Hand-over after the visit to the hobby brand

The customer sells small flying craft under its own label and has them built under contract. It wants a ducted micro FPV quadcopter for people who fly indoors and in calm gardens with video goggles. Volume is 10,000 a year.

**Size and mass**
- 64 mm between diagonal motors, the class it will be sold in.
- It must fit a case pocket 95 mm square and 36 mm high, without cells and not counting leads and aerials.
- 24.5 g without cells, and it carries 15.5 g of cells.

**Flying**
- It runs on one or two lithium cells, 7.4 V nominal with two, and is rated at 60 W.
- Full thrust is at least three times its flying weight on two cells, and one and a half times on one.
- At least three minutes of gentle flight on two cells.
- Air from 0 to 40 °C, dry.

**Knocks**
- It will hit walls and fall 1.5 m onto hard floors. A flat wall met from the side must not reach the blades.
- Owners repair it at home. A broken guard, motor or propeller must be replaceable alone, with small cross-head screwdrivers and no soldering.

**What it must fit**
- The brand's cells: 58 x 11 x 6 mm, 250 mAh, with two-pin plugs at 2.0 mm pitch. Two lie side by side and can measure 23 mm across together.
- The class's canopy pattern: M2 holes on a 25.5 mm square, turned 45 degrees to the craft.
- A normal Micro-B USB cable, with a grip of 10.6 x 8.5 mm, plugged in without undoing a screw. On USB alone, motors and video transmitter must stay dead.
- 5.8 GHz analogue goggles and a 2.4 GHz radio link.

The cells are sold separately. Processes and suppliers are open.

---

**What each rotor has to lift**

The craft flies at 24.5 + 15.5 = 40 g. Three times that is 120 g, so each rotor must pull 30 g at full throttle and 10 g in a hover. Three minutes on 250 mAh allows an average of 0.25 Ah x 60 / 3 = 5 A. A fall from 1.5 m brings 0.04 x 9.81 x 1.5 = 0.6 J into whatever lands first, usually a guard.

**The largest propeller that four guards allow**

With 64 mm on the diagonal, neighbouring motors stand 45.3 mm apart. I choose a 31 mm propeller in a guard 37.4 mm across its rim, which leaves 7.9 mm between rims. A 40 mm propeller would hover on less power, but with the same margin round it the rim would be 46.4 mm and the guards would overlap. Over the rims the craft measures 82.7 mm.

**Motors: torque against need**

Brushed coreless motors of this thrust weigh about 3 g each, 12 g in all, half the mass budget. Four brushless 0802 outrunners weigh 4 x 1.77 = 7.1 g and drive the propellers directly.

At 16,000 rpm/V the torque constant is 60 / (2π x 16,000) = 0.6 mN m/A, so 2 A gives 1.2 mN m and 3.5 A gives 2.1. At 55,000 rpm the propeller takes about 2.1 mN m. Back-EMF of 3.4 V plus 3.5 A x 1.1 ohm comes to 7.3 V, which two cells just supply. I estimate 38 g of thrust there, still to be measured.

Each 1 mm shaft runs in two bronze bushes with 4 mm between their centres. Their 0.03 mm of play lets the propeller wander about 0.06 mm, little against its tip gap.

**A propeller held by its bore**

A screw or nut adds mass at the top of a 1 mm shaft, so the hub is a press fit. An even interference along the whole bore would depend on hundredths of a millimetre in the mould. Instead, three flats guide the shaft on a 1.01 mm circle and grip only its last 1.5 mm, on 0.92 mm. I estimate 20 N to push it on or off. That friction at 0.5 mm radius holds 10 mN m, nearly five times the peak torque. Nylon relaxes, so aged hubs must be tested too.

The blades are moulded nylon, about 0.9 mm thick at the root and 0.7 mm at the tip, tough enough to bend in a knock. Nylon swells when damp, so the tip gap of about 1.1 mm is generous and costs some thrust.

**Guards that also carry the motors**

One moulded frame with four rings would save twelve screws, but one cracked strut would scrap all 83 mm of it. I make four identical ducts, so one mould serves 40,000 a year and a crash costs one ring.

Each is polypropylene, which bends far before it breaks, with a 0.7 mm wall. The throat is 32 mm and flares towards the rim. The tips sweep heights inside the flare, so a wall meets the ring first. Three cranked struts, 2.2 x 1.3 mm, drop to the motor's seat.

The struts can't take the propeller's press fit. A third of 20 N over 11 mm, held at both ends, gives 6.7 x 11.2 / 2 / 0.62 = 60 MPa, twice what polypropylene stands. A 3.2 mm hole in the seat therefore lets a pin back the shaft from below.

**The plate between them**

The ducts screw to a flat plate, routed from 1.2 mm glass-epoxy laminate. Carbon laminate would be stiffer and aluminium easy to stamp, but both conduct and shield radio. The battery leads pass about 0.2 mm under the plate's rear bar, and the receiver sits just above. Glass laminate also springs back where aluminium stays bent.

Four diagonal spars, 4.6 mm wide, run to the ducts, and four bars tie the ducts to each other. Beside a board screw's hole a spar keeps 1.2 + 0.95 = 2.15 mm of width, so its section modulus is 2.15 x 1.2² / 6 = 0.52 mm³. Full thrust of 0.37 N at 20.7 mm gives 15 MPa there with the bars ignored, against more than 300 MPa for the laminate. Falls decide this plate, not flight.

**Boards in the gap**

A single large board turned 45 degrees would fit between the ducts. It would occupy the canopy's holes, though, and a burnt drive would scrap the controller too. I stack boards, 20 mm wide at their screws, on a 16 mm square: drive board under the plate, flight controller above it, bought video transmitter on top. The transmitter's corners clear the flared ducts by about 1 mm.

Four nylon M2 x 14 screws run up through the whole stack. A six-pin header joins the two lower boards. The USB socket hangs upright from the controller's tail and faces down. USB feeds only the logic and the receiver. On one cell a jumper fills the second battery plug, and a step-up converter keeps the 5 V rail alive.

**Cells underneath, camera in front**

The cells hang under a glass-filled nylon tray, between stops 23.2 mm apart. A closed cage would fit one cell size only; two silicone O-rings on hooks take up the scatter and clamp with 8 x 2.8 = 22 N. Two foam pads cushion the cells.

The white ABS canopy stands on two nylon posts in the class's pattern. It holds the camera 15 degrees up, so the view is level when the craft leans 15 degrees forward. An ABS bracket wedges the camera's board against two ribs inside the canopy.

**Wires**

Three twisted wires leave each motor past the inner strut and end in a three-pin plug, reached from below through the plate's side windows. The two battery plugs are wired in series at the tail. One seven-pin plug serves camera and transmitter, with a loop that lets the canopy lift off far enough to unplug the camera. The transmitter's aerial points backwards, and the receiver's stays inside the canopy's tail.

**Building and repairing it**

The stack is built upward from the tray: screws, pads, drive board, spacers, plate, spacers, controller, standoffs, transmitter, nuts. All soldering is done on loose boards. Motors go into their ducts, ducts onto the plate from above with their screws from below, then the motor plugs, bands, canopy and propellers.

To change a duct, the owner takes off cells and bands, pulls one plug, undoes three screws and slides the duct outwards from under the canopy's edge. Three more free the motor.

**Check against the brief**

- 64 mm wheelbase: met.
- 95 mm square, 36 mm high: met, at 82.7 and 32.4 mm.
- 24.5 g: missed. Bought parts add up to 15.3 g; with boards, mouldings and wire I estimate 26 g. Losing 1.5 g would thin walls that take the knocks: will the buyer accept 26 g?
- 15.5 g of cells: carried, at 41.5 g flying.
- Thrust on two cells: to be tested. 4 x 38 / 41.5 gives 3.7 times the weight. Three times takes 31 g a rotor, at about 2.9 A and 6.3 V, so 4 x 2.9 x 6.3 / 7.4 = 9.9 A must get through the battery plugs.
- Thrust on one cell: to be tested. The same voltage sum at 3.7 V gives about 60 g for a craft of 34 g, or 1.8 times.
- Three minutes: to be tested. A hover at about 3 A, using 80% of the charge, lasts 4 minutes.
- 60 W: reached in bursts, missed as a steady load. At their rated 2 A the motors turn at about 41,600 rpm, which needs 2.6 + 2.2 = 4.8 V, so all four take 4 x 2 x 4.8 = 38 W. Steady 60 W needs heavier motors, and battery plugs that carry 60 / 7.4 = 8.1 A: will the buyer accept it as a burst rating? The battery plugs are rated 2 A too, and see 3 A in every hover and up to 14 A for a second. I keep them because the brand's cells carry their mates; they are wearing parts. So overloaded, they can melt beside the cells. The controller must cap the current at what a heating test of the plugs allows, which costs thrust below 14 A, the threefold thrust below about 10 A, the 60 W burst below 8.1 A, and the hover below 3 A. If the test allows less than 10 A, the cells need larger plugs: will the buyer change them? The motor plugs, rated 1 A, see 3.5 A and need the same test or a larger type.
- 0 to 40 °C: to be tested. I estimate 4 W of loss on the drive board at full throttle, and it relies on the rotors' wash. Plain polypropylene turns brittle near 0 °C: the ducts need an impact grade, drop-tested cold.
- Falls and wall hits: to be tested. The lens stands 0.5 mm proud of the canopy, though the duct rims reach 20 mm further forward. A flat fall lands on the cells, 5 mm below the rest: if they dent, the tray needs clip-on skids, as fixed ones would exceed the 36 mm height.
- Blades behind a guard at the sides: met at rest, with the rim 18.7 - 15.5 = 3.2 mm outside them. How far a hit bends it belongs in the wall test. They stay open above and below.
- Home repair: missed for propellers, which need more than screwdrivers; to be tested for the rest. The tray's corners are hollowed to 1.9 mm round the axes of the inner duct screws. Whole corners would pass the screws' heads by only 0.02 mm, and tray, plate and duct screw have 0.1 mm of play each, so a head could catch there. The hollows clear the heads by 0.7 mm and a screwdriver's 3 mm shank by 0.4 mm, more than the three plays together. A propeller must be levered off against the motor's bell; a straight pull of 20 N would overload the struts. The gap there is 1.4 mm, too low for a 3 mm shank, and fitting takes a pin, so screwdrivers alone won't do: will the buyer pack a thin lever and a pin?
- Two cells up to 23 mm wide: met, with 0.2 mm to spare.
- Canopy pattern: met at the front and sides, missed at the rear. The rear hole is there, but the controller's tail lies over it, so it takes no post. One would need a shorter controller and new places for the receiver and the USB socket: will the buyer do without?
- USB without undoing a screw: met, with the cells taken off: the tray's 11 mm notch passes the 10.6 mm grip. Motors and transmitter dead on USB: met by the supply layout, whose diodes keep USB off their rails.
- Goggles and radio link: met by the bought modules, at 5.8 and 2.4 GHz.

**Open points**

The model that follows doesn't have these changes yet:
- Current cap, with the plugs' heating test, and the ducts' impact grade: hold up release.
- Mass, steady power, rear post, battery plugs and propeller tools: release waits for the buyer's answers.

design.py (build123d, millimetres) builds the pieces and their assembly, and ends with product, the parts list, where each made piece names the folder of its shop programs. Its other words: bodies: what moves as one, the first standing still; joins: how the copies of a body hold; joints: a tree, each at 0 in the pose drawn; cables: drawn only; order: each copy with the way it comes from, and how far; show: about six seconds of the product at work; in_place: wound, tied or threaded where it sits; yearly: how many are made in a year; spec: the ratings, loads, sizes and flows of such a product; drives: what moves each axis; tools: tool points with their payload; balances: it walks, flies, swims or balances. Part 1 of 2:

FILE: design.py
"""Ducted micro FPV quadcopter, 64 mm wheelbase, 1-2S. The nose points to -y; +x is the craft's left."""
import functools
import math

from build123d import *


WHEELBASE = 64
ARM = WHEELBASE / 2 / math.sqrt(2)
CORNERS = [(-1, -1), (1, -1), (1, 1), (-1, 1)]  # front right, front left, rear left, rear right
BLADE_ANGLES, BELL_ANGLES = [49, 23, 26, 56], [46, 60, 17, 40]
DRAFT = 2

# Duct; its +x points to the middle of the craft
DUCT_Z, DUCT_TOP, DUCT_WALL = 6.9, 14.9, 0.7
THROAT_R, FLARE_Z, FLARE_R, RIM_R, RIM_Z = 16, 10.4, 16.15, 18.7, 14.4
SEAT_R, SEAT_Z, SEAT_T, SEAT_HOLE = 4.8, 1.1, 1.5, 3.2
STRUT_ANGLES = (0, 120, 240)
STRUT_W, STRUT_T, STRUT_EDGE, STRUT_BEND = 2.2, 1.3, 0.5, 2
STRUT_ANKLE, STRUT_KNEE, STRUT_Z = 7.9, 12.7, 7.8
ROOT_FROM, ROOT_W, ROOT_H = 14, 3.3, 1.8
FOOT_R, FOOT_L, FOOT_W = 7.8, 1.3, 1.3
BOSS_ANGLES = (-60, 0, 60)
BOSS_R, BOSS_D, BOSS_BLEND, GROOVE_D = 15.5, 2.8, 1.2, 1.3
BOSS_H = 2.4
BOSS_PILOT = 0.85  # 0.7 of the screw's diameter, as PP wants, and without draft
EJECTORS, EJECTOR_R, EJECTOR_D, EJECTOR_SINK = 8, 17.2, 1.8, 0.15

# Centre plate; the whoop pattern is a 25.5 mm square turned 45 degrees, the stack pattern a 16 mm square
PLATE_T = 1.2
PLATE_Z = DUCT_Z - PLATE_T
WHOOP = 25.5 / math.sqrt(2)
STACK_PITCH, M2_CLEAR = 16, 2.2
HORN_R, LUG_R, LUG_HOLE = 17.8, 1.6, 1.4
BAR_W, EYE_R, PLATE_FILLET = 3.3, 2.6, 1
SPAR_W, WEB_W, WEB_L, BAY_L, VENT_W, VENT_L, EYE_INSIDE = 4.6, 11.6, 17.4, 11.9, 6, 10, 2.2

# Motor 0802: three M1.4 holes on a 6.6 mm circle, 1 mm shaft; z = 0 is its mounting face
MOTOR_Z = SEAT_Z + SEAT_T
MOTOR_PCD, MOTOR_THREAD, MOTOR_CLEAR = 6.6, 1.4, 1.6
BASE_T, BASE_LUG, SHAFT_D, SHAFT_END, SHAFT_TOP = 1.5, 2.6, 1, -0.7, 12
BELL_D, BELL_Z, SLEEVE_H, SLEEVE_T, CAP_RIM = 10.5, 1.8, 3.9, 0.35, 0.5
CAP_CROWN, CAP_BOSS_D, PROP_SEAT, CAP_HOLE, CAP_HOLE_R, CAP_HOLES = 6.8, 2.6, 8.2, 2.2, 3.5, 5
STATOR_D, STATOR_H, TEETH, POLES = 8, 2, 9, 12
STATOR_Z, TUBE_D, TUBE_TOP, BUSH_D, BUSH_L = 2.9, 2.8, 5.3, 2, 1.3
YOKE_D, TOOTH_W, SHOE_T, SLOT_W, COIL_T, AIR_GAP, MAGNET_H = 3.8, 0.7, 0.4, 0.6, 0.5, 0.2, 2.6

# Propeller 1220; z = 0 is the hub's underside
PROP_D, BLADES = 31, 4
HUB_D, HUB_H, HUB_EDGE, HUB_WALL = 7.1, 4.7, 0.8, 0.7
HUB_DIMPLE_D, HUB_DIMPLE = 2.2, 0.2
SLEEVE_D, PROP_BORE, HUB_RIB = 2.6, 1.1, 0.65
PROP_GUIDE, PROP_GRIP, GRIP_FROM, GRIP_RAMP = 1.01, 0.92, 2.2, 0.3  # the circles that touch the bore's three flats
AEROFOIL = [(0, 0.15), (0, 0.75), (0.1, 0.85), (0.5, 1), (0.9, 0.8), (1, 0.7), (1, 0.15)]  # share of the chord, share of the thickness
BLADE = [  # station, leading edge (y, z), trailing edge (y, z), camber, thickness
    (2.6, -1.6, 3.6, 1.9, 0.3, 0.2, 0.95),
    (5.8, -2.7, 3.7, 2.0, 0.5, 0.35, 0.85),
    (9.0, -3.3, 3.7, 2.1, 0.9, 0.4, 0.8),
    (12.4, -2.7, 3.4, 2.4, 1.5, 0.35, 0.75),
    (15.8, -1.8, 3.0, 2.5, 2.1, 0.25, 0.7),
]

# Canopy; z = 0 is its lower edge
CANOPY_Z, CANOPY_WALL = 15.6, 0.9
CANOPY = [  # z, y of nose, tail and ears; half widths at nose, cheek, flank, ear's front root, ear, rear root, flank, hip, tail
    (-2.4, -21.9, 26.6, 0, 6.4, 8.5, 11.1, 16.7, 24.0, 16.7, 10.9, 7.0, 5.4),
    (-0.3, -21.7, 26.4, 0, 6.3, 8.4, 11.0, 16.5, 23.9, 16.4, 10.7, 6.9, 5.3),
    (0.7, -21.5, 26.1, 0, 6.2, 8.3, 10.9, 16.3, 23.7, 16.1, 10.4, 6.8, 5.2),
    (1.3, -21.3, 25.7, 0, 6.1, 8.2, 10.8, 15.0, 18.6, 14.0, 9.7, 6.7, 5.1),
    (3.8, -20.7, 23.9, 0, 6.0, 8.1, 10.6, 12.7, 13.1, 11.6, 8.8, 6.5, 4.8),
    (8.3, -19.5, 18.7, -1, 5.9, 7.9, 10.2, 10.7, 10.6, 9.5, 7.7, 6.3, 4.5),
    (13.1, -18.3, 9.8, -3, 5.6, 7.5, 8.2, 8.3, 8.2, 7.9, 7.2, 6.0, 4.2),
    (15.7, -16.8, 0.2, -8, 5.3, 6.6, 6.8, 6.8, 6.8, 6.7, 6.5, 5.6, 3.9),
    (16.8, -12.7, -6.1, -9.4, 2.6, 3.0, 3.1, 3.1, 3.1, 3.1, 3.1, 2.8, 2.0),
    (16.9, -9.9, -8.9, -9.4, 0.4, 0.5, 0.5, 0.5, 0.5, 0.5, 0.5, 0.5, 0.4),
]
HOLLOW_REACH = 17  # the ears are solid beyond this
CHIN_W, CHIN_H, CHIN_R, LIP_X, LIP_H = 7.3, 1.6, 0.8, 22.9, 1.2
CHEVRON_HALF, CHEVRON_TIP, CHEVRON_SWEEP, CHEVRON_W = 4, -10.8, 1.9, 2.7
ROOF_SLOT = [(-1.2, 0.3), (3, 0.3), (5.4, 2), (4.9, 5), (1.3, 3), (1.1, 1.5), (-1.2, 1.5)]
WINDOW = [(-4.7, 8), (-0.2, 4.7), (4.6, 10.8), (-4, 13.2)]  # y, z
SCREW_BOSS_D, SCREW_BOSS_DROP, SCREW_FLOOR, COUNTERBORE = 5.5, 0.7, 0.9, 3.7
CANOPY_BOSSES = [(-WHOOP, 0), (WHOOP, 0), (0, WHOOP)]  # the one in the tail takes no screw on this frame
LENS_Y, LENS_Z, LENS_TILT, LENS_D, LENS_PLAY, LENS_PROUD = -20, 8.3, 15, 10.2, 0.3, 0.5
RIB_GAP, RIB_FOOT, RIB_SEAT, RIB_T = 10.6, 3.4, 2, 0.6  # the camera's front seat

# Camera bracket, in the canopy's frame: it backs the camera's board, and is screwed up into two bosses
BRACKET_FOOT, BRACKET_TOP, BRACKET_T, BRACKET_EAR_T, CHEEK_T, CHEEK_L, CAMERA_PLAY = 0.3, 7.4, 1, 1.2, 1, 0.9, 0.1
BRACKET_SCREWS, BRACKET_BOSS_D, BRACKET_PILOT, BRACKET_PILOT_L, NOTCH_Z = [(-7.7, -7), (7.7, -7)], 2.8, 1, 3.5, 4.8

# Camera, along its own -z from the lens's face
LENS_HEAD, BARREL_D, BARREL_END, HOLDER_W, CAMERA_BACK, CAMERA_W, CAMERA_T = 2.6, 7, 5, 9, 9, 12, 1
GLASS_D, GLASS_SINK, BAFFLE_D, EYE_D, PUPIL_D = 8, 0.4, 4.8, 3.8, 2.3
SH_SOCKET, SH_PLUG, SH_PITCH, SH_Y, SH_FLOOR, SH_GRIP = (5, 2.9, 4.2), (4, 1.9, 5), 1, 1, 0.8, 0.04  # JST SH, three pins

# Board stack, from below: battery tray, drive board, plate, flight controller, transmitter
BOARD_W, BOARD_R, ESC_T, FC_T, VTX_T = 20, 2, 0.8, 1, 0.8
SPACER_D, SPACER_H, STANDOFF_AF, STANDOFF_H, NUT_AF, NUT_H = 3.5, 1.5, 4, 3, 3, 2
ESC_Z = PLATE_Z - SPACER_H - ESC_T
FC_Z = DUCT_Z + SPACER_H
VTX_Z = FC_Z + FC_T + STANDOFF_H
STACK = [(sx * STACK_PITCH / 2, sy * STACK_PITCH / 2) for sx, sy in CORNERS]
ESC_TAIL, WING_X, WING_L = 12.1, 11.6, 11.8  # the drive board's rear edge, and its wings under the motor sockets
FC_NOSE, FC_SHOULDER, FC_TAIL, FC_TAIL_W = -11.2, 9.5, 18, 10.4  # the controller's tail carries USB and receiver
BATTERY_PADS, LEAD_HOLE = [(6.2, 10.5), (-6.2, 10.5)], 1.4
HEADER_Y, HEADER_PITCH, HEADER_WAYS, HEADER_PIN, HEADER_HOLE, HEADER_W = 9.9, 1.27, 6, 0.4, 0.65, 1.8
HEADER_H, HEADER_MATE, SOCKET_H, PIN_TAIL = 1, 2.8, 2.1, 0.3  # the pins are cropped after soldering
HEADER_PINS = [((k - (HEADER_WAYS - 1) / 2) * HEADER_PITCH, HEADER_Y) for k in range(HEADER_WAYS)]
RX_W, RX_L, RX_T, RX_Y, RX_PIN_Y, TAPE_W, TAPE_L, TAPE_Y = 10, 11, 0.8, 16.1, 11.5, 8, 4, 15
RX_Z = FC_Z + FC_T + HEADER_H
RX_PINS = [(k * HEADER_PITCH, RX_PIN_Y) for k in (-1, 0, 1)]
AERIAL = [(-4, 3.6, RX_T), (-4, 2, 5.4), (-3.8, -1.6, 10), (0, -4.4, 13.6), (3.8, -2.6, 11), (4.2, 0, 7)]

# Sockets and their plugs: width, length, height. Molex PicoBlade 1.25 for the motors, JST SH 1.0 for the video harness
MOTOR_SOCKET, MOTOR_PLUG, MOTOR_PITCH, MOTOR_PIN, MOTOR_PIN_HOLE, MOTOR_PIN_BACK = (5.5, 5.5, 3.5), (4.25, 3.95, 2.6), 1.25, 0.3, 0.5, 4.45
VIDEO_SOCKET, VIDEO_PLUG, VIDEO_WAYS, PLUG_DEPTH, KEY_W = (9, 4.25, 2.9), (8, 5, 1.9), 7, 3, 0.6
MOTOR_MOUTH_X, MOTOR_SOCKET_Y, VIDEO_MOUTH_Y, VTX_PAD_Y = 11.75, 2.9, -10.6, -8.2
PHASE_PINS = [[(sx * (MOTOR_MOUTH_X - MOTOR_PIN_BACK), sy * (MOTOR_SOCKET_Y + k * MOTOR_PITCH)) for k in (1, 0, -1)] for sx, sy in CORNERS]

# USB Micro-B, upright under the controller's tail: a full-size plug, 10.6 x 8.5, comes from below with the cells out of the tray
USB_Y, USB_W, USB_T, USB_H, USB_WALL, USB_BEVEL = 14.2, 7.5, 2.45, 4.9, 0.3, 0.9
USB_LEGS, USB_SLOT_W = [(-2.8, -1.075, 1.2), (0, 1.075, 1.6), (2.8, -1.075, 1.2)], 0.5  # x, y, length of the slot

# Battery tray for two cells side by side, 23 wide at most; z = 0 is its face. Two O-rings on four hooks pull the cells onto two pads
TRAY_W, TRAY_L, TRAY_T, TRAY_GAP, TRAY_R, TRAY_VENT, TRAY_BOSS_D, COUNTERSINK = 23.5, 21, 1, 0.7, 1, (12.4, 10.6), 3.8, 3.9
USB_NOTCH_W, USB_NOTCH_Y, GUARD_W, GUARD_Y = 11, 9.7, 19, 11.8
DRIVER_D = 3.8  # kept free round the inner duct screws, for their heads and a screwdriver's shank
HOOK_Y, HOOK_W, HOOK_H, LIP_T, STOP_X, STOP_H = 6.85, 3.1, 1.4, 0.9, 11.6, 1.6
PAD_W, PAD_L, PAD_T, PAD_R, BAND_D = 22, 3, 1, 0.8, 1.5
TRAY_Z = ESC_Z - TRAY_GAP - TRAY_T
BAND_X = (TRAY_W + BAND_D) / 2 + 0.02

# Canopy posts, M2 nylon
POST_AF, POST_H, POST_STUD, POST_THREAD, LEG_H = 4, 8, 5, 5, 5

# Antenna and battery plugs (JST PH, 2.0 mm pitch)
COAX_D, DIPOLE_L, DIPOLE_D, DIPOLE_TIP, DIPOLE_YAW, WHIP_L, WHIP_D = 1.1, 13, 3.8, 3, 10, 9, 0.4
COAX_Z, DIPOLE_AT = VTX_Z + VTX_T + COAX_D / 2, (-2.4, 30, 10.4)
COAX = [(-1.5, 8, COAX_Z), (-1.5, 13, COAX_Z), (-1.5, 21, 13.6), (-1.6, 24, 11.6)]
PLUG_W, PLUG_H, PLUG_L, PLUG_NECK, PLUG_PITCH = 5.9, 4.5, 5.5, 3.5, 2
PLUG_Z, PLUGS = 4.8, [(6.5, 53.5, -12), (-5.7, 56.5, 17)]  # x, y of the wire end, yaw

ON_FLOOR = (Align.CENTER, Align.CENTER, Align.MIN)
HANGING = (Align.CENTER, Align.CENTER, Align.MAX)


def polar(r, angle):
    return r * math.cos(math.radians(angle)), r * math.sin(math.radians(angle))


def slack(*corners):
    """The smooth curve inside these corners, from the first to the last."""
    spans = len(corners) - 3
    return Edge.make_bspline([Vector(c) for c in corners], [0] * 3 + list(range(spans + 1)) + [spans] * 3, 3)


def inward(sx, sy):
    return math.degrees(math.atan2(-sy, -sx))


def corner(sx, sy, z=0):
    """Where a duct and its motor stand, with +x toward the middle."""
    return Location((sx * ARM, sy * ARM, z), (0, 0, inward(sx, sy)))


DUCT_SCREWS = [(sx * ARM + polar(BOSS_R, inward(sx, sy) + a)[0], sy * ARM + polar(BOSS_R, inward(sx, sy) + a)[1])
               for sx, sy in CORNERS for a in BOSS_ANGLES]
WHOOP_HOLES = [polar(WHOOP, a) for a in (0, 90, 180, 270)]
MOTOR_HOLES = [polar(MOTOR_PCD / 2, a) for a in STRUT_ANGLES]


# ---------------------------------------------------------------- frame

@functools.cache
def plate_outline():
    """A vented web with a bay for the motor sockets on each side, four spars, a horn under each duct, and four bars that tie the horns together."""
    motors = [(sx * ARM, sy * ARM) for sx, sy in CORNERS]
    with BuildSketch() as windows:
        Rectangle(2 * WHOOP - BAR_W, 2 * WHOOP - BAR_W)
        with Locations(motors):
            Circle(HORN_R, mode=Mode.SUBTRACT)
        for turn in (45, -45):
            Rectangle(WHEELBASE, SPAR_W, rotation=turn, mode=Mode.SUBTRACT)
        with Locations(WHOOP_HOLES[:3]):
            Circle(EYE_INSIDE, mode=Mode.SUBTRACT)
        with Locations(WHOOP_HOLES[3]):
            Circle(EYE_R, mode=Mode.SUBTRACT)
        Rectangle(2 * MOTOR_MOUTH_X, BAY_L)
        Rectangle(WEB_W, WEB_L, mode=Mode.SUBTRACT)
        Rectangle(VENT_W, VENT_L)
    with BuildSketch() as horn:
        Circle(HORN_R)
        Circle(THROAT_R, mode=Mode.SUBTRACT)
        Polygon((0, 0), *(polar(WHEELBASE, a) for a in BOSS_ANGLES), align=None, mode=Mode.INTERSECT)
        for a in BOSS_ANGLES:
            with Locations(polar((BOSS_R - LUG_R + HORN_R - 0.1) / 2, a)):
                SlotOverall(HORN_R - 0.1 - BOSS_R + LUG_R, 2 * LUG_R, rotation=a)
    with BuildSketch() as outline:
        Rectangle(2 * WHOOP + BAR_W, 2 * WHOOP + BAR_W)
        with Locations(motors):
            Circle((HORN_R + THROAT_R) / 2, mode=Mode.SUBTRACT)
        with Locations([corner(*c) for c in CORNERS]):
            add(horn.sketch)
        with Locations(WHOOP_HOLES):
            Circle(EYE_R)
    rounded = outline.face().outer_wire().offset_2d(PLATE_FILLET).offset_2d(-PLATE_FILLET)
    return Face(rounded, [w.outer_wire().offset_2d(-PLATE_FILLET).offset_2d(PLATE_FILLET) for w in windows.faces()])


def make_centre_plate():
    with BuildPart() as plate:
        extrude(plate_outline(), PLATE_T, dir=(0, 0, 1))
        with Locations(WHOOP_HOLES + STACK):
            Hole(M2_CLEAR / 2)
        with Locations(DUCT_SCREWS):
            Hole(LUG_HOLE / 2)
    return plate.part


STRUT_PATH = [(SEAT_R - 0.6, MOTOR_Z - STRUT_T / 2), (STRUT_ANKLE, MOTOR_Z - STRUT_T / 2), (STRUT_KNEE, STRUT_Z), (THROAT_R + 0.2, STRUT_Z)]


def make_duct():
    """A flared ring, with three cranked struts that drop to the motor's seat."""
    lean = (FLARE_R - THROAT_R, FLARE_Z - DUCT_Z)
    with BuildPart() as strut:
        with BuildLine(Plane.XZ) as path:
            FilletPolyline(*STRUT_PATH, radius=STRUT_BEND)
        with BuildSketch(Plane.YZ.offset(STRUT_PATH[0][0])):
            with Locations((0, STRUT_PATH[0][1])):
                RectangleRounded(STRUT_W, STRUT_T, STRUT_EDGE)
        sweep(path=path.wire())
        with BuildSketch(Plane.XY):
            with Locations((FOOT_R, 0)):
                RectangleRounded(FOOT_L, FOOT_W, 0.4)
        extrude(amount=MOTOR_Z - 0.3 * STRUT_T, taper=-DRAFT)
    with BuildPart() as root:
        for x, w, h in ((ROOT_FROM, STRUT_W - 0.2, STRUT_T - 0.2), (THROAT_R + 0.3, ROOT_W, ROOT_H - 0.1)):
            with BuildSketch(Plane.YZ.offset(x)):
                with Locations((0, STRUT_Z)):
                    RectangleRounded(w, h, STRUT_EDGE - 0.1)
        loft()
    with BuildPart() as wall:
        with BuildSketch(Plane.XZ):
            with BuildLine():
                Polyline((FLARE_R, FLARE_Z), (THROAT_R, DUCT_Z), (THROAT_R + DUCT_WALL, DUCT_Z), (FLARE_R + DUCT_WALL, FLARE_Z))
                TangentArc((FLARE_R + DUCT_WALL, FLARE_Z), (RIM_R, RIM_Z), tangent=lean)
                TangentArc((FLARE_R, FLARE_Z), (RIM_R - 0.55, DUCT_TOP), tangent=lean)
                Polyline((RIM_R - 0.55, DUCT_TOP), (RIM_R - 0.2, DUCT_TOP), (RIM_R, RIM_Z))
            make_face()
        revolve(axis=Axis.Z)
    with BuildPart() as ejector:
        with Locations((EJECTOR_R, 0, FLARE_Z)):
            Cylinder(EJECTOR_D / 2, DUCT_TOP - FLARE_Z, align=ON_FLOOR)
        with Locations((0, 0, -EJECTOR_SINK)):
            add(wall.part, mode=Mode.SUBTRACT)
    with BuildSketch() as throat:
        Circle(FLARE_R)
        for a in BOSS_ANGLES:
            with Locations(polar(BOSS_R + BOSS_D / 2, a)):
                SlotCenterToCenter(BOSS_D, BOSS_D, rotation=a, mode=Mode.SUBTRACT)
    with BuildPart() as duct:
        add(wall.part)
        with PolarLocations(0, EJECTORS, start_angle=180 / EJECTORS):
            add(ejector.solids().sort_by(Axis.Z)[-1], mode=Mode.SUBTRACT)
        with BuildSketch(Plane.XY.offset(SEAT_Z)):
            Circle(SEAT_R)
        extrude(amount=SEAT_T)
        with Locations([Rot(0, 0, a) for a in STRUT_ANGLES]):
            add(strut.part)
        with Locations([Rot(0, 0, a) for a in STRUT_ANGLES[1:]]):
            add(root.part)
        with BuildSketch(Plane.XY.offset(DUCT_Z)):
            Circle(THROAT_R + DUCT_WALL / 2)
            add(Face(throat.face().outer_wire().offset_2d(-BOSS_BLEND).offset_2d(BOSS_BLEND)), mode=Mode.SUBTRACT)
        extrude(amount=BOSS_H)
        # Each pilot has a lead-in; over the boss it opens out for the screw's tip, and runs on up the flared wall as a slim groove
        with Locations([(*polar(BOSS_R, a), DUCT_Z) for a in BOSS_ANGLES]):
            Cylinder(BOSS_PILOT / 2, BOSS_H, align=ON_FLOOR, mode=Mode.SUBTRACT)
            Cone(GROOVE_D / 2, BOSS_PILOT / 2, 0.2, align=ON_FLOOR, mode=Mode.SUBTRACT)
            with Locations((0, 0, BOSS_H)):
                Cone(GROOVE_D / 2, GROOVE_D / 2 + 0.06, DUCT_TOP - DUCT_Z - BOSS_H, align=ON_FLOOR, mode=Mode.SUBTRACT)
        with BuildSketch(Plane.XY.offset(SEAT_Z)):
            Circle(SEAT_HOLE / 2)
            with Locations(MOTOR_HOLES):
                Circle(MOTOR_CLEAR / 2)
        extrude(amount=SEAT_T, mode=Mode.SUBTRACT)
    return duct.part


# ---------------------------------------------------------------- propellers

def camber_point(row, share):
    """A point of a section's camber line, from the leading edge (0) to the trailing edge (1)."""
    x, y0, z0, y1, z1, camber, _ = row
    rise = camber * math.hypot(y1 - y0, z1 - z0) / (y1 - y0)
    return Vector(x, y0 + share * (y1 - y0), z0 + share * (z1 - z0) + 4 * share * (1 - share) * rise)


def blade_section(row):
    """An aerofoil with a round nose and tail, each with a narrow land for the mould's parting."""
    upper, lower = ([camber_point(row, share) + Vector(0, 0, side * k * row[-1] / 2) for share, k in AEROFOIL] for side in (1, -1))
    edges = []
    for this, other in ((upper, lower), (lower[::-1], upper[::-1])):
        edges += [Edge.make_bezier(*this[:3]), Edge.make_spline(this[2:5], parameters=[0, 1, 2]), Edge.make_bezier(*this[4:]), Edge.make_line(this[-1], other[-1])]
    return Face(Wire(edges))


@functools.cache
def hub_hollow():
    """The room under the hub's roof: four pockets between sleeve, ribs and wall."""
    with BuildPart() as hollow:
        Cone(HUB_D / 2 - HUB_WALL, HUB_D / 2 - HUB_WALL - 0.1, HUB_H - HUB_WALL - 0.1, align=ON_FLOOR)
        Cone(SLEEVE_D / 2, SLEEVE_D / 2 + 0.1, HUB_H, align=ON_FLOOR, mode=Mode.SUBTRACT)
        for turn in (0, 90):
            with BuildSketch():
                Rectangle(HUB_D, HUB_RIB, rotation=turn)
            extrude(amount=HUB_H, taper=-1, mode=Mode.SUBTRACT)
    return hollow.part


@functools.cache
def make_propeller_cw():
    """Turns clockwise, seen from above. Three flats in the bore guide the 1 mm shaft, and grip only its last 1.5 mm:
    tighter than a mould's scatter, yet some 20 N puts it on or takes it off."""
    with BuildPart() as blade:
        loft([blade_section(row) for row in BLADE])
        Cylinder(PROP_D / 2, 4 * HUB_H, rotation=(0, 0, 180), mode=Mode.INTERSECT)
    with BuildPart() as bore:
        for z, d in ((0, PROP_GUIDE), (GRIP_FROM - GRIP_RAMP, PROP_GUIDE), (GRIP_FROM, PROP_GRIP), (HUB_H, PROP_GRIP)):
            with BuildSketch(Plane.XY.offset(z)):
                RegularPolygon(d / 2, 3, major_radius=False)
        loft(ruled=True)
        Cylinder(PROP_BORE / 2, HUB_H, align=ON_FLOOR, mode=Mode.INTERSECT)
    with BuildPart() as propeller:
        Cone(HUB_D / 2, HUB_D / 2 - 0.08, HUB_H, align=ON_FLOOR, rotation=(0, 0, 45))
        fillet(propeller.edges().sort_by(Axis.Z)[-1], HUB_EDGE)
        with PolarLocations(0, BLADES):
            add(blade.part)
        add(hub_hollow(), mode=Mode.SUBTRACT)
        add(bore.part, mode=Mode.SUBTRACT)
        Cone(PROP_GUIDE / 2 + 0.25, PROP_GUIDE / 2 - 0.05, 0.3, align=ON_FLOOR, mode=Mode.SUBTRACT)
        with Locations((0, 0, HUB_H)):
            Cone(HUB_DIMPLE_D / 2 - HUB_DIMPLE, HUB_DIMPLE_D / 2, HUB_DIMPLE, align=HANGING, mode=Mode.SUBTRACT)
    return propeller.part


def make_propeller_ccw():
    with BuildPart() as propeller:
        add(make_propeller_cw())
        mirror(about=Plane.XZ, mode=Mode.REPLACE)
    return propeller.part


# ---------------------------------------------------------------- canopy

def waterline(row, reach=math.inf):
    """Control points round the canopy at one height, from the nose by the left ear to the tail and back."""
    z, nose, tail, mid, *widths = row
    face, cheek, flank, root, ear, rear_root, rear_flank, hip, end = (min(w, reach) for w in widths)
    front, back = mid - nose, tail - mid
    half = [(0.45 * face, -front), (face, -front), ((face + cheek) / 2, -0.87 * front), (cheek, -0.66 * front),
            (flank, -0.4 * front), (root, -0.2 * front), (0.85 * ear + 0.15 * root, -0.15 * front),
            *((ear, k * front) for k in (-0.135, -0.06, 0.06, 0.135)),
            (0.85 * ear + 0.15 * rear_root, 0.15 * front), (rear_root, 0.2 * front), (rear_flank, 0.4 * front),
            (hip, 0.7 * back), ((hip + end) / 2, 0.9 * back), (end, back), (0.45 * end, back)]
    return [Vector(x, mid + y, z) for x, y in half] + [Vector(-x, mid + y, z) for x, y in half[::-1]]


def faired(rings):
    """Twice as many rings, on the smooth surface that the given ones control."""
    out = [rings[0]]
    for k in range(1, len(rings)):
        out.append([(a + b) / 2 for a, b in zip(rings[k - 1], rings[k])])
        out.append([(a + b * 6 + c) / 8 for a, b, c in zip(*rings[k - 1:k + 2])] if k < len(rings) - 1 else rings[k])
    return out


@functools.cache
def canopy_body(wall=0.0):
    """The canopy's outer body, or with a wall the room inside it, which leaves out the ears."""
    rows = [waterline(row, HOLLOW_REACH - row[0] / 2) for row in (CANOPY[0], *CANOPY[3:])] if wall else [waterline(row) for row in CANOPY]
    rings = faired(faired(rows))
    last, half, sections = len(rings) - 1, len(rings[0]) // 2, []
    for k, ring in enumerate(rings):
        points = []
        for i, p in enumerate(ring[:half]):
            along, up = ring[i + 2] + ring[i + 1] - ring[i - 1] - ring[i - 2], rings[min(k + 1, last)][i] - rings[max(k - 1, 0)][i]
            q = p - along.cross(up).normalized() * wall
            points.append(Vector(q.X, q.Y, p.Z - wall * (k == last)) if k in (0, last) else q)
        points = [Vector(0, points[0].Y, points[0].Z), *points, Vector(0, points[-1].Y, points[-1].Z)]
        knots = [0] * 3 + list(range(len(points) - 2)) + [len(points) - 3] * 3
        sides = (points, [Vector(-p.X, p.Y, p.Z) for p in points[::-1]])
        sections.append(Wire([Edge.make_bspline(side, knots, 3) for side in sides]))
    return Solid.make_loft(sections)


LENS_PLANE = Plane((0, LENS_Y, LENS_Z), x_dir=(1, 0, 0), z_dir=(0, *polar(1, 180 - LENS_TILT)))


@functools.cache
def canopy_underside():
    """All that lies under the lower edge, but for the chin and the lips of the ears."""
    with BuildPart() as under:
        Box(80, 80, 15, align=HANGING)
        with BuildSketch(Plane.XZ.offset(-LENS_Y)) as chin:
            Polygon((0.2 - CHIN_W / 2, -CHIN_H), (CHIN_W / 2 - 0.2, -CHIN_H), (CHIN_W / 2, 0), (-CHIN_W / 2, 0), align=None)
            fillet(chin.vertices().group_by(Axis.Y)[0], CHIN_R)
        extrude(amount=3, both=True, mode=Mode.SUBTRACT)
        with BuildSketch(Plane.XY.offset(-LIP_H)):
            with Locations((LIP_X + 2.1, 0), (-LIP_X - 2.1, 0)):
                Rectangle(4, 10)
        extrude(amount=LIP_H, taper=-8, mode=Mode.SUBTRACT)
    return under.part


def behind_lens(depth, z):
    """y and z, at this height, of the tilted plane that lies so deep behind the lens's face."""
    middle = LENS_PLANE.offset(-depth).origin
    return middle.Y + (z - middle.Z) * math.tan(math.radians(LENS_TILT)), z


@functools.cache
def canopy_fittings():
    """Screw bosses, and the two ribs that seat the front of the camera's board."""
    low, high = (behind_lens(CAMERA_BACK, z)[0] for z in (RIB_FOOT, RIB_FOOT + RIB_SEAT))
    top = CANOPY[-1][0] + 1
    with BuildPart() as rib:
        with BuildSketch(Plane.YZ.offset(RIB_GAP / 2 - 1)):
            Polygon((low - RIB_T, RIB_FOOT), (low, RIB_FOOT), (high, RIB_FOOT + RIB_SEAT), (high + 0.2, top), (low - RIB_T - 0.2, top), align=None)
        extrude(amount=8, dir=(1, 0, 0))
        split(bisect_by=Plane((RIB_GAP / 2, 0, RIB_FOOT), z_dir=(1, 0, 0.012)))
    with BuildPart() as fittings:
        add([rib.part, rib.part.mirror(Plane.YZ)])
        with BuildSketch(Plane.XY.offset(-SCREW_BOSS_DROP)):
            with Locations(CANOPY_BOSSES):
                Circle(SCREW_BOSS_D / 2 - 0.1)
        extrude(amount=top, taper=-DRAFT / 2)
        with Locations([(x, y, BRACKET_TOP) for x, y in BRACKET_SCREWS]):
            Cone(BRACKET_BOSS_D / 2, BRACKET_BOSS_D / 2 + 0.15, top - BRACKET_TOP, align=ON_FLOOR)
            Cylinder(BRACKET_PILOT / 2, BRACKET_PILOT_L, align=ON_FLOOR, mode=Mode.SUBTRACT)
            Cone(BRACKET_PILOT / 2 + 0.2, BRACKET_PILOT / 2, 0.2, align=ON_FLOOR, mode=Mode.SUBTRACT)
    return fittings.part


@functools.cache
def canopy_openings():
    """Roof vents and counterbores, all open upward."""
    tip, wing = CHEVRON_TIP, CHEVRON_TIP + CHEVRON_SWEEP
    with BuildPart() as openings:
        with BuildSketch(Plane.XY.offset(12)) as vents:
            Polygon((0, tip), (CHEVRON_HALF, wing), (CHEVRON_HALF, wing + CHEVRON_W), (0, tip + CHEVRON_W),
                    (-CHEVRON_HALF, wing + CHEVRON_W), (-CHEVRON_HALF, wing), align=None)
            Polygon(*ROOF_SLOT, align=None)
            fillet(vents.vertices(), 0.3)
        extrude(amount=6, taper=-1)
        with Locations([(x, y, SCREW_FLOOR - SCREW_BOSS_DROP) for x, y in CANOPY_BOSSES]):
            Cone(COUNTERBORE / 2, COUNTERBORE / 2 + 0.2, 12, align=ON_FLOOR)
            Cone(M2_CLEAR / 2, M2_CLEAR / 2 + 0.05, SCREW_FLOOR, align=HANGING)
    return openings.part


@functools.cache
def canopy_windows():
    """Left window, right window and lens hole, each run out to the side that it opens to."""
    with BuildPart() as window:
        with BuildSketch(Plane.YZ.offset(5.8)) as outline:
            Polygon(*WINDOW, align=None)
            offset(amount=-0.1, kind=Kind.INTERSECTION)
            fillet(outline.vertices(), 0.5)
        extrude(amount=40, taper=-1)
    with BuildPart() as lens:
        with BuildSketch(Plane((0, LENS_Y + LENS_HEAD + 1, LENS_PLANE.offset(-LENS_PROUD - CANOPY_WALL / 2).origin.Z), z_dir=(0, -1, 0))):
            Circle((LENS_D + LENS_PLAY) / 2 - 0.02)
        extrude(amount=30, taper=-0.6)
    return window.part, window.part.mirror(Plane.YZ), lens.part


def make_canopy():
    with BuildPart() as canopy:
        add(canopy_body())
        add(canopy_underside() - canopy_fittings(), mode=Mode.SUBTRACT)
        add(canopy_body(CANOPY_WALL) - canopy_fittings(), mode=Mode.SUBTRACT)
        add(canopy_openings(), mode=Mode.SUBTRACT)
        add(canopy_windows(), mode=Mode.SUBTRACT)
    return canopy.part


BRACKET_FACE = CAMERA_BACK + CAMERA_T


def make_camera_bracket():
    """A tilted back plate that wedges the camera's board against the canopy's ribs, two cheeks that keep it level, and two screw ears."""
    inner, height, under = CAMERA_W / 2 + CAMERA_PLAY, BRACKET_TOP - BRACKET_FOOT, BRACKET_TOP - BRACKET_EAR_T
    outer, lean = inner + CHEEK_T, height * math.tan(math.radians(DRAFT / 2))
    front, back = BRACKET_FACE - CHEEK_L, BRACKET_FACE + BRACKET_T
    x, y = BRACKET_SCREWS[1]
    with BuildPart() as ear:
        with BuildSketch(Plane.XY.offset(under)):
            root = behind_lens(back, under)[0] - 0.1
            Polygon((outer - BRACKET_BOSS_D, root), (outer - lean, root), (x + BRACKET_BOSS_D / 2, y - 0.5), (x - BRACKET_BOSS_D / 2 + 0.3, y + 0.8), align=None)
            with Locations((x, y)):
                Circle(LUG_HOLE / 2 + CHEEK_T)
                Circle(LUG_HOLE / 2, mode=Mode.SUBTRACT)
        extrude(amount=BRACKET_EAR_T)
    with BuildPart() as bracket:
        for depth, width, slope, mode in ((back, outer, -lean, Mode.ADD), (BRACKET_FACE, inner - lean / 2, lean, Mode.SUBTRACT)):
            for z, half in ((BRACKET_FOOT, width), (BRACKET_TOP, width + slope)):
                with BuildSketch(Plane.XY.offset(z)):
                    y0, y1 = behind_lens(front, z)[0], behind_lens(depth, z)[0]
                    Polygon((-half, y0), (half, y0), (half, y1), (-half, y1), align=None)
            loft(mode=mode)
        with BuildSketch(Plane.XZ) as notch:  # for the camera's socket
            half = SH_SOCKET[0] / 2 + 0.3
            Polygon((-half, NOTCH_Z), (half, NOTCH_Z), (half + 0.2, BRACKET_TOP), (-half - 0.2, BRACKET_TOP), align=None)
            fillet(notch.vertices().group_by(Axis.Y)[0], 0.3)
        extrude(amount=-LENS_Y, mode=Mode.SUBTRACT)
        add([ear.part, ear.part.mirror(Plane.YZ)])
    return bracket.part


# ---------------------------------------------------------------- boards, battery tray and pads

def drive_outline():
    with BuildSketch() as outline:
        with Locations((0, (ESC_TAIL - BOARD_W / 2) / 2)):
            RectangleRounded(BOARD_W, ESC_TAIL + BOARD_W / 2, BOARD_R)
        Rectangle(2 * WING_X, WING_L)
        fillet([v for v in outline.vertices() if abs(abs(v.Y) - WING_L / 2) < 0.001], 0.7)
    return outline.face()


def controller_outline():
    half = [(BOARD_W / 2, FC_NOSE), (BOARD_W / 2, FC_SHOULDER), (FC_TAIL_W / 2, FC_TAIL)]
    with BuildSketch() as outline:
        Polygon(*half, *((-x, y) for x, y in half[::-1]), align=None)
        fillet(outline.vertices(), BOARD_R)
    return outline.face()


def bare_board(outline, thickness, holes, slots=()):
    with BuildPart() as board:
        with BuildSketch():
            add(outline)
            for d, places in holes:
                with Locations(places):
                    Circle(d / 2, mode=Mode.SUBTRACT)
            for x, y, length in slots:
                with Locations((x, USB_Y + y)):
                    SlotOverall(length, USB_SLOT_W, mode=Mode.SUBTRACT)
        extrude(amount=thickness)
    return board.part


def make_drive_board():
    return bare_board(drive_outline(), ESC_T, [(M2_CLEAR, STACK), (MOTOR_PIN_HOLE, sum(PHASE_PINS, [])), (HEADER_HOLE, HEADER_PINS), (LEAD_HOLE, BATTERY_PADS)])


def make_flight_controller():
    return bare_board(controller_outline(), FC_T, [(M2_CLEAR, STACK), (HEADER_HOLE, HEADER_PINS + RX_PINS)], USB_LEGS)


def make_battery_tray():
    """Stands off the drive board on four bosses, covers its solder joints, and leads a landing from the cells into the stack's spacers."""
    tip = BAND_X + BAND_D / 2 + 0.05 + LIP_T
    with BuildPart() as tray:
        with BuildSketch() as outline:
            Rectangle(TRAY_W, TRAY_L)
            Rectangle(GUARD_W, GUARD_Y, align=(Align.CENTER, Align.MIN))
            with Locations((0, USB_NOTCH_Y)):
                Rectangle(USB_NOTCH_W, TRAY_L, align=(Align.CENTER, Align.MIN), mode=Mode.SUBTRACT)
            Rectangle(*TRAY_VENT, mode=Mode.SUBTRACT)
            fillet(outline.vertices(), TRAY_R / 2)
            with Locations(DUCT_SCREWS[1::3]):
                Circle(DRIVER_D / 2, mode=Mode.SUBTRACT)
            with GridLocations(1, 2 * HOOK_Y, 1, 2):
                RectangleRounded(2 * tip, HOOK_W, 0.3)
        extrude(amount=TRAY_T)
        with BuildSketch(Plane.XY.offset(TRAY_T)):  # the hooks' tips
            with GridLocations(2 * tip - LIP_T, 2 * HOOK_Y, 2, 2):
                RectangleRounded(LIP_T, HOOK_W, 0.3)
        extrude(amount=HOOK_H, taper=DRAFT / 2)
        with BuildSketch():  # side stops for the cells
            with GridLocations(2 * STOP_X + LIP_T, 2 * HOOK_Y, 2, 2):
                RectangleRounded(LIP_T, HOOK_W, 0.3)
        extrude(amount=-STOP_H, taper=DRAFT / 2)
        with Locations(STACK):
            Cylinder(TRAY_BOSS_D / 2, TRAY_T + TRAY_GAP, align=ON_FLOOR)
            Hole(M2_CLEAR / 2)
            Cone(COUNTERSINK / 2, M2_CLEAR / 2, (COUNTERSINK - M2_CLEAR) / 2, align=ON_FLOOR, mode=Mode.SUBTRACT)
    return tray.part


def foam_piece(width, length, thickness):
    with BuildPart() as foam:
        with BuildSketch():
            RectangleRounded(width, length, PAD_R)
        extrude(amount=thickness)
    return foam.part


def make_battery_pad():
    return foam_piece(PAD_W, PAD_L, PAD_T)


def make_receiver_tape():
    return foam_piece(TAPE_W, TAPE_L, HEADER_H)


# ---------------------------------------------------------------- bought: motor

def ring(outer, inner, height, z=0.0):
    with BuildPart() as part:
        with BuildSketch(Plane.XY.offset(z)):
            Circle(outer / 2)
            Circle(inner / 2, mode=Mode.SUBTRACT)
        extrude(amount=height)
    return part.part


def make_motor_base():
    with BuildPart() as base:
        with BuildSketch():
            Circle(2.3)
            with PolarLocations(MOTOR_PCD / 4, len(STRUT_ANGLES)):
                SlotCenterToCenter(MOTOR_PCD / 2, BASE_LUG)
            with Locations(MOTOR_HOLES):
                Circle(MOTOR_THREAD / 2, mode=Mode.SUBTRACT)
        extrude(amount=BASE_T)
        Cylinder(TUBE_D / 2 + 0.25, STATOR_Z, align=ON_FLOOR)
        Cylinder(TUBE_D / 2, TUBE_TOP, align=ON_FLOOR)
        Hole(BUSH_D / 2)
    return base.part


def make_motor_bush():
    return ring(BUSH_D, SHAFT_D + 0.03, BUSH_L)


def make_motor_stator():
    with BuildPart() as stator:
        with BuildSketch(Plane.XY.offset(STATOR_Z)):
            Circle(STATOR_D / 2)
            Circle(STATOR_D / 2 - SHOE_T, mode=Mode.SUBTRACT)
            with PolarLocations(STATOR_D / 2, TEETH, start_angle=180 / TEETH):
                Rectangle(4 * SHOE_T, SLOT_W, mode=Mode.SUBTRACT)
            with PolarLocations(STATOR_D / 4, TEETH):
                Rectangle(STATOR_D / 2 - SHOE_T, TOOTH_W)
            Circle(YOKE_D / 2)
            Circle(TUBE_D / 2, mode=Mode.SUBTRACT)
        extrude(amount=STATOR_H)
    return stator.part


def make_motor_winding():
    """Nine coils, and the crossovers that link them under the yoke."""
    inner, outer = YOKE_D / 2 + 0.05, STATOR_D / 2 - SHOE_T - 0.2
    with BuildPart() as coil:
        for x in (inner, outer):
            with BuildSketch(Plane.YZ.offset(x)):
                with Locations((0, STATOR_Z + STATOR_H / 2)):
                    RectangleRounded(2 * x * math.tan(math.pi / TEETH) - 0.15, STATOR_H + 2 * COIL_T, 0.45)
        loft()
        with Locations((inner, 0, STATOR_Z)):
            Box(STATOR_D, TOOTH_W, STATOR_H, align=ON_FLOOR, mode=Mode.SUBTRACT)
    with BuildPart() as winding:
        add(ring(YOKE_D + 1.4, YOKE_D + 0.4, COIL_T, STATOR_Z - 1.6 * COIL_T))
        with PolarLocations(0, TEETH):
            add(coil.part)
    return winding.part


def make_motor_sleeve():
    return ring(BELL_D, BELL_D - 2 * SLEEVE_T, SLEEVE_H, BELL_Z)


def make_motor_magnet():
    with BuildPart() as magnet:
        add(ring(BELL_D - 2 * SLEEVE_T, STATOR_D + 2 * AIR_GAP, MAGNET_H, STATOR_Z + (STATOR_H - MAGNET_H) / 2))
        Box(BELL_D, 1.8, 20, align=(Align.MIN, Align.CENTER, Align.CENTER), mode=Mode.INTERSECT)
    return magnet.part


def make_motor_cap():
    rim, r, boss = BELL_Z + SLEEVE_H, BELL_D / 2, CAP_BOSS_D / 2
    with BuildPart() as cap:
        with BuildSketch(Plane.XZ):
            Polygon((SHAFT_D / 2, TUBE_TOP + 0.05), (boss, TUBE_TOP + 0.05), (boss, CAP_CROWN - 0.6), (r - 0.9, rim), (r, rim),
                    (r, rim + CAP_RIM - 0.2), (r - 0.25, rim + CAP_RIM), (boss + 0.6, CAP_CROWN), (boss, CAP_CROWN),
                    (boss, PROP_SEAT), (SHAFT_D / 2, PROP_SEAT), align=None)
        revolve(axis=Axis.Z)
        with PolarLocations(CAP_HOLE_R, CAP_HOLES):
            Hole(CAP_HOLE / 2, 20)
    return cap.part


def make_motor_shaft():
    with BuildPart() as shaft:
        with Locations((0, 0, SHAFT_END)):
            Cylinder(SHAFT_D / 2, SHAFT_TOP - SHAFT_END, align=ON_FLOOR)
        chamfer(shaft.edges().filter_by(GeomType.CIRCLE), 0.15)
    return shaft.part


def make_motor_retainer():
    return ring(BUSH_D, SHAFT_D, 0.45, -0.5)


# ---------------------------------------------------------------- bought: fasteners

def cross_recess(d, head_d, top, floor):
    with BuildPart() as recess:
        for turn in (0, 90):
            with BuildSketch(Plane.XZ.rotated((0, 0, turn))):
                Polygon((-0.3 * head_d, top), (-0.1 * d, floor), (0.1 * d, floor), (0.3 * head_d, top), align=None)
            extrude(amount=0.11 * d, both=True)
    return recess.part


def cross_screw(d, length, head_d, head_h):
    """Wafer head with a cross recess; the head bears on z = 0."""
    with BuildPart() as screw:
        Cylinder(head_d / 2, head_h, align=ON_FLOOR)
        fillet(screw.edges().sort_by(Axis.Z)[-1], 0.4 * head_h)
        Cylinder(d / 2, length, align=HANGING)
        chamfer(screw.edges().sort_by(Axis.Z)[0], 0.12 * d)
        add(cross_recess(d, head_d, head_h, 0.1), mode=Mode.SUBTRACT)
    return screw.part


FORMING_SCREW, MOTOR_SCREW, CANOPY_SCREW, STACK_SCREW = (1.2, 4, 2.4, 0.6), (MOTOR_THREAD, 3, 2.5, 0.6), (2, 5, 3.4, 0.8), (2, 14, 3.8)


def make_duct_screw():
    return cross_screw(*FORMING_SCREW)


def make_bracket_screw():
    return cross_screw(*FORMING_SCREW)


def make_motor_screw():
    return cross_screw(*MOTOR_SCREW)


def make_canopy_screw():
    return cross_screw(*CANOPY_SCREW)


def make_stack_screw():
    """Countersunk, DIN 965; z = 0 is the head's top."""
    d, length, head_d = STACK_SCREW
    rim = (COUNTERSINK - head_d) / 2
    with BuildPart() as screw:
        with BuildSketch(Plane.XZ):
            Polygon((0, 0), (0, -length), (0.38 * d, -length), (d / 2, 0.12 * d - length), (d / 2, (d - COUNTERSINK) / 2), (head_d / 2, -rim), (head_d / 2, 0),
                    align=None)
        revolve(axis=Axis.Z)
        add(cross_recess(d, head_d, 0, -1), mode=Mode.SUBTRACT)
    return screw.part


def hexagon(across, height, tapped, stud=0):
    """M2 nut or standoff, tapped from the top."""
    with BuildPart() as part:
        with BuildSketch():
            RegularPolygon(across / 2, 6, major_radius=False, rotation=30)
        extrude(amount=height)
        with Locations((0, 0, height)):
            Cylinder(1, tapped, align=HANGING, mode=Mode.SUBTRACT)
        if stud:
            Cylinder(1, stud, align=HANGING)
    return part.part


def make_canopy_post():
    return hexagon(POST_AF, POST_H, POST_THREAD, POST_STUD)


def make_post_leg():
    return hexagon(POST_AF, LEG_H, LEG_H)


def make_stack_nut():
    return hexagon(NUT_AF, NUT_H, NUT_H)


def make_stack_standoff():
    return hexagon(STANDOFF_AF, STANDOFF_H, STANDOFF_H)


def make_short_spacer():
    return ring(SPACER_D, M2_CLEAR, SPACER_H)


def make_battery_band():
    """An O-ring over a pair of the tray's hooks; its two strands lie on both sides of a pad, and stretch round the cells."""
    r = BAND_D / 2 + 0.02
    y, top = HOOK_W / 2 + r, TRAY_T + r
    strand = [(BAND_X, top), (BAND_X, -r), (-BAND_X, -r), (-BAND_X, top)]
    with BuildPart() as band:
        with BuildLine() as half:
            FilletPolyline((BAND_X, 0, top), *((x, y, z) for x, z in strand), (-BAND_X, 0, top), radius=1.1 * r)
        with BuildSketch(Plane((BAND_X, 0, top), z_dir=(0, 1, 0))):
            Circle(BAND_D / 2)
        sweep(path=half.wire())
        mirror(about=Plane.XZ)
    return band.part

# ---------------------------------------------------------------- bought: electrics

def make_camera():
    with BuildPart() as camera:
        Cylinder(LENS_D / 2, LENS_HEAD, align=HANGING)
        fillet(camera.edges().sort_by(Axis.Z)[-1], 0.4)
        Cylinder(GLASS_D / 2, 1.4, align=HANGING, mode=Mode.SUBTRACT)
        with Locations((0, 0, -LENS_HEAD)):
            Cylinder(BARREL_D / 2, BARREL_END - LENS_HEAD, align=HANGING)
        with BuildSketch(Plane.XY.offset(-BARREL_END)):
            RectangleRounded(HOLDER_W, HOLDER_W, 1)
        extrude(amount=BARREL_END - CAMERA_BACK)
        with BuildSketch(Plane.XY.offset(-CAMERA_BACK)):
            RectangleRounded(CAMERA_W, CAMERA_W, 1.5)
        extrude(amount=-CAMERA_T)
        with Locations((0, SH_Y, -CAMERA_BACK - CAMERA_T)):
            Box(*SH_SOCKET, align=HANGING)
            with Locations((0, 0, -SH_FLOOR)):
                Box(SH_PLUG[0] - SH_GRIP, *SH_PLUG[1:], align=HANGING, mode=Mode.SUBTRACT)
    return camera.part


SH_SEAT = -CAMERA_BACK - CAMERA_T - SH_FLOOR


def make_camera_plug():
    with BuildPart() as plug:
        Box(*SH_PLUG, align=HANGING)
        chamfer(plug.edges().group_by(Axis.Z)[-1], 0.2)
    return plug.part


def make_camera_lens():
    with BuildPart() as lens:
        with BuildSketch(Plane.XZ):
            with BuildLine():
                Polyline((0, -0.9), (0, -1.4), (GLASS_D / 2, -1.4), (GLASS_D / 2, -GLASS_SINK), (BAFFLE_D / 2, -GLASS_SINK - 0.15), (BAFFLE_D / 2, -0.75),
                         (EYE_D / 2, -0.8), (EYE_D / 2, -1), (PUPIL_D / 2, -1.05), (PUPIL_D / 2, -1.2))
                TangentArc((0, -0.9), (PUPIL_D / 2, -1.2), tangent=(1, 0))
            make_face()
        revolve(axis=Axis.Z)
    return lens.part


def make_video_transmitter():
    with BuildSketch() as outline:
        RectangleRounded(BOARD_W, BOARD_W, BOARD_R)
    with BuildPart() as transmitter:
        add(bare_board(outline.face(), VTX_T, [(M2_CLEAR, STACK)]))
        with Locations((0, 0, VTX_T)):
            with Locations((0, -0.5)):
                Box(RX_W, 13, 1, align=ON_FLOOR)  # shield can
            with Locations((-7, 0), (7, 4.2), (7, -4.2)):
                Box(2, 2.4, 0.7, align=ON_FLOOR)
    return transmitter.part


def make_receiver():
    with BuildPart() as receiver:
        with BuildSketch():
            RectangleRounded(RX_W, RX_L, 0.8)
            with Locations([(x, y - RX_Y) for x, y in RX_PINS]):
                Circle(HEADER_HOLE / 2, mode=Mode.SUBTRACT)
        extrude(amount=RX_T)
        with Locations((0, 0, RX_T)):
            with Locations((2.2, 2.8), (2.2, -1.5)):
                Box(4, 4, 0.9, align=ON_FLOOR)
            with Locations((-2.4, 0)):
                Box(2.5, 2, 0.6, align=ON_FLOOR)
    return receiver.part


def make_receiver_aerial():
    """The wire aerial, bent over inside the canopy's tail."""
    with BuildPart() as aerial:
        with BuildLine() as wire:
            Spline(*AERIAL, tangents=((0, 0, 1), (0, 0.6, -1)))
        with BuildSketch(Plane(AERIAL[0])):
            Circle(WHIP_D / 2)
        sweep(path=wire.wire())
    return aerial.part


DIPOLE_PLANE = Plane(DIPOLE_AT, z_dir=(*polar(1, 90 + DIPOLE_YAW), 0))


def make_antenna():
    """The dipole's sleeve in heat-shrink."""
    with BuildPart() as antenna:
        with BuildSketch(Plane(DIPOLE_PLANE.origin, x_dir=DIPOLE_PLANE.z_dir, z_dir=(0, 0, 1))):
            Polygon((-0.5, 0), (DIPOLE_L + 0.5, 0), (DIPOLE_L + 0.5, DIPOLE_TIP / 2 - 0.5), (DIPOLE_L, DIPOLE_TIP / 2), (DIPOLE_L - 2, DIPOLE_TIP / 2),
                    (DIPOLE_L - 3.2, DIPOLE_TIP / 2 - 0.3), (DIPOLE_L - 4.5, DIPOLE_D / 2), (1.5, DIPOLE_D / 2), (-0.5, COAX_D / 2 + 0.2), align=None)
        revolve(axis=Axis(DIPOLE_PLANE.origin, DIPOLE_PLANE.z_dir))
    return antenna.part


def make_antenna_whip():
    with BuildPart() as whip:
        Cylinder(WHIP_D / 2, WHIP_L, align=ON_FLOOR)
    return whip.part


def pin_header(pins, below, above):
    """Stands on z = 0; the pins reach so far under and over its body."""
    with BuildPart() as header:
        Box(len(pins) * HEADER_PITCH, HEADER_W, HEADER_H, align=ON_FLOOR)
        with Locations([(x, 0, -below) for x, _ in pins]):
            Box(HEADER_PIN, HEADER_PIN, below + HEADER_H + above, align=ON_FLOOR)
    return header.part


def make_stack_header():
    return pin_header(HEADER_PINS, ESC_T + PIN_TAIL, HEADER_MATE)


def make_receiver_header():
    return pin_header(RX_PINS, FC_T + PIN_TAIL, RX_T + PIN_TAIL)


def make_stack_socket():
    with BuildPart() as socket:
        Box(len(HEADER_PINS) * HEADER_PITCH, HEADER_W, SOCKET_H, align=HANGING)
        with Locations([(x, 0) for x, _ in HEADER_PINS]):
            Box(HEADER_PIN, HEADER_PIN / 2, FC_T + PIN_TAIL, align=ON_FLOOR)
            with Locations((0, 0, -SOCKET_H)):
                Box(HEADER_PIN, HEADER_PIN, SOCKET_H - 0.1, align=ON_FLOOR, mode=Mode.SUBTRACT)
    return socket.part


def keyed_plug(socket, plug):
    """A crimp housing as it sits in its socket, whose mouth is at y = 0; the wires leave toward +y, and a rib keys it."""
    along = (Align.CENTER, Align.MIN, Align.CENTER)
    with BuildPart() as housing:
        with Locations((0, -PLUG_DEPTH, socket[2] / 2)):
            Box(*plug, align=along)
            chamfer(housing.edges().group_by(Axis.Y)[0], 0.3)
            with Locations((0, 0.5, plug[2] / 2)):
                Box(KEY_W, plug[1] - 0.5, 0.8, align=along)
    return housing.part


def side_socket(socket, plug):
    """Lies on its board at z = 0, with its mouth at y = 0."""
    behind = (Align.CENTER, Align.MAX, Align.CENTER)
    with BuildPart() as housing:
        with Locations((0, 0, socket[2] / 2)):
            Box(*socket, align=behind)
            Box(plug[0] - SH_GRIP, PLUG_DEPTH, plug[2], align=behind, mode=Mode.SUBTRACT)
            with Locations((0, 0, socket[2] / 2)):
                Box(KEY_W + 0.2, PLUG_DEPTH, socket[2], align=behind, mode=Mode.SUBTRACT)  # keyway
    return housing.part


def make_motor_socket():
    with BuildPart() as socket:
        add(side_socket(MOTOR_SOCKET, MOTOR_PLUG))
        with Locations([(k * MOTOR_PITCH, -MOTOR_PIN_BACK) for k in (-1, 0, 1)]):
            Box(MOTOR_PIN, MOTOR_PIN, ESC_T + PIN_TAIL, align=HANGING)
    return socket.part


def make_motor_plug():
    return keyed_plug(MOTOR_SOCKET, MOTOR_PLUG)


def make_video_socket():
    return side_socket(VIDEO_SOCKET, VIDEO_PLUG)


def make_video_plug():
    return keyed_plug(VIDEO_SOCKET, VIDEO_PLUG)


def make_usb_socket():
    """USB Micro-B receptacle, mouth 6.9 x 1.85; it hangs from z = 0 on three legs through the board."""
    with BuildPart() as socket:
        for wall, z, mode in ((0, 0, Mode.ADD), (USB_WALL, -1.2, Mode.SUBTRACT)):
            with BuildSketch(Plane.XY.offset(z)) as shell:
                Rectangle(USB_W - 2 * wall, USB_T - 2 * wall)
                chamfer(shell.vertices().group_by(Axis.Y)[-1], USB_BEVEL - wall / 2)
            extrude(amount=-USB_H - z, mode=mode)
        with Locations((0, -0.35)):
            Box(5, 0.6, USB_H - 0.8, align=HANGING)  # contact tongue
        for x, y, length in USB_LEGS:
            with Locations((x, y)):
                Box(length - USB_SLOT_W, USB_WALL, FC_T - 0.1, align=ON_FLOOR)
    return socket.part


def make_battery_plug():
    """JST PH two-pin shroud; the wires enter at y = 0, a cell's plug from +y."""
    along = (Align.CENTER, Align.MIN, Align.CENTER)
    with BuildPart() as plug:
        Box(PLUG_W - 1.2, PLUG_NECK, PLUG_H - 1.6, align=along)
        with Locations((0, PLUG_NECK)):
            Box(PLUG_W, PLUG_L, PLUG_H, align=along)
        fillet(plug.edges().filter_by(Axis.Y), 0.4)
        with Locations((0, PLUG_NECK + 1.5)):
            Box(PLUG_W - 1, PLUG_L, PLUG_H - 1.2, align=along, mode=Mode.SUBTRACT)
            with Locations((0, 1, PLUG_H / 2)):
                Box(1.2, PLUG_L, 2, align=along, mode=Mode.SUBTRACT)  # keyway
            with GridLocations(PLUG_PITCH, 1, 2, 1):
                Box(0.5, 3.4, 0.5, align=along)
    return plug.part


# ---------------------------------------------------------------- wiring

PHASE_WIRE, SIGNAL_WIRE, BATTERY_WIRE, TWISTS = 0.7, 0.6, 1.5, 1.75
RED, BLACK, YELLOW, BLUE = "#f03a14 rubber", "black rubber", "#e0c820 rubber", "#2848c0 rubber"


def cable(d, finish, line):
    steps = max(round(line.length / (2.5 * d)), 4)
    neat = lambda v: [round(c, 3) for c in v]
    return {"d": d, "finish": finish, "through": [["frame", neat(line @ (k / steps)), neat(line % (k / steps))] for k in range(steps + 1)]}


def motor_socket_place(sx, sy):
    return Location((sx * MOTOR_MOUTH_X, sy * MOTOR_SOCKET_Y, ESC_Z + ESC_T), (0, 0, -90 * sx))


def phase_wires(sx, sy):
    """Three wires from the winding, out under the bell, twisted past the inner strut, and up through the plate's side window to their plug."""
    start = MOTOR_Z + STATOR_Z - 1.6 * COIL_T - PHASE_WIRE / 2 + 0.15
    x, y, z = MOTOR_MOUTH_X + MOTOR_PLUG[1] - PLUG_DEPTH, MOTOR_SOCKET_Y, ESC_Z + ESC_T + MOTOR_SOCKET[2] / 2
    run = slack((ARM + 0.6, ARM - 2.4, start), (24, 17.8, 3.3), (25, 13.5, 3.1), (21, 11.4, 3.1), (17.2, 11.6, 3), (16.4, 7.6, 2), (16, y + 1, 3),
                (15.2, y, z), (x, y, z))
    ease = lambda u: (1 - math.cos(math.pi * min(max(u, 0), 1))) / 2
    wires, steps = [], round(run.length)
    for n in (-1, 0, 1):
        points = []
        for u in (k / steps for k in range(steps + 1)):
            across, up = polar(0.64 * PHASE_WIRE * ease(u / 0.15) * ease((0.85 - u) / 0.2), 270 + 120 * n + 360 * TWISTS * min(max((u - 0.12) / 0.55, 0), 1))
            way = run % u
            side, row = Vector(0, 0, 1).cross(way).normalized(), Vector(0, way.Z + abs(way.X) * ease((u - 0.8) / 0.1), -way.Y).normalized()
            p = run @ u + side * (across + n * 1.5 * PHASE_WIRE * ease(1 - u / 0.15)) + way.cross(side) * up
            p -= row * n * MOTOR_PITCH * ease((u - 0.55) / 0.45)
            points.append((sx * p.X, sy * p.Y, p.Z))
        wires.append(cable(PHASE_WIRE, RED, slack(*points)))
    return wires


def plug_place(n):
    x, y, yaw = PLUGS[n]
    return Location((x, y, PLUG_Z), (0, 0, yaw))
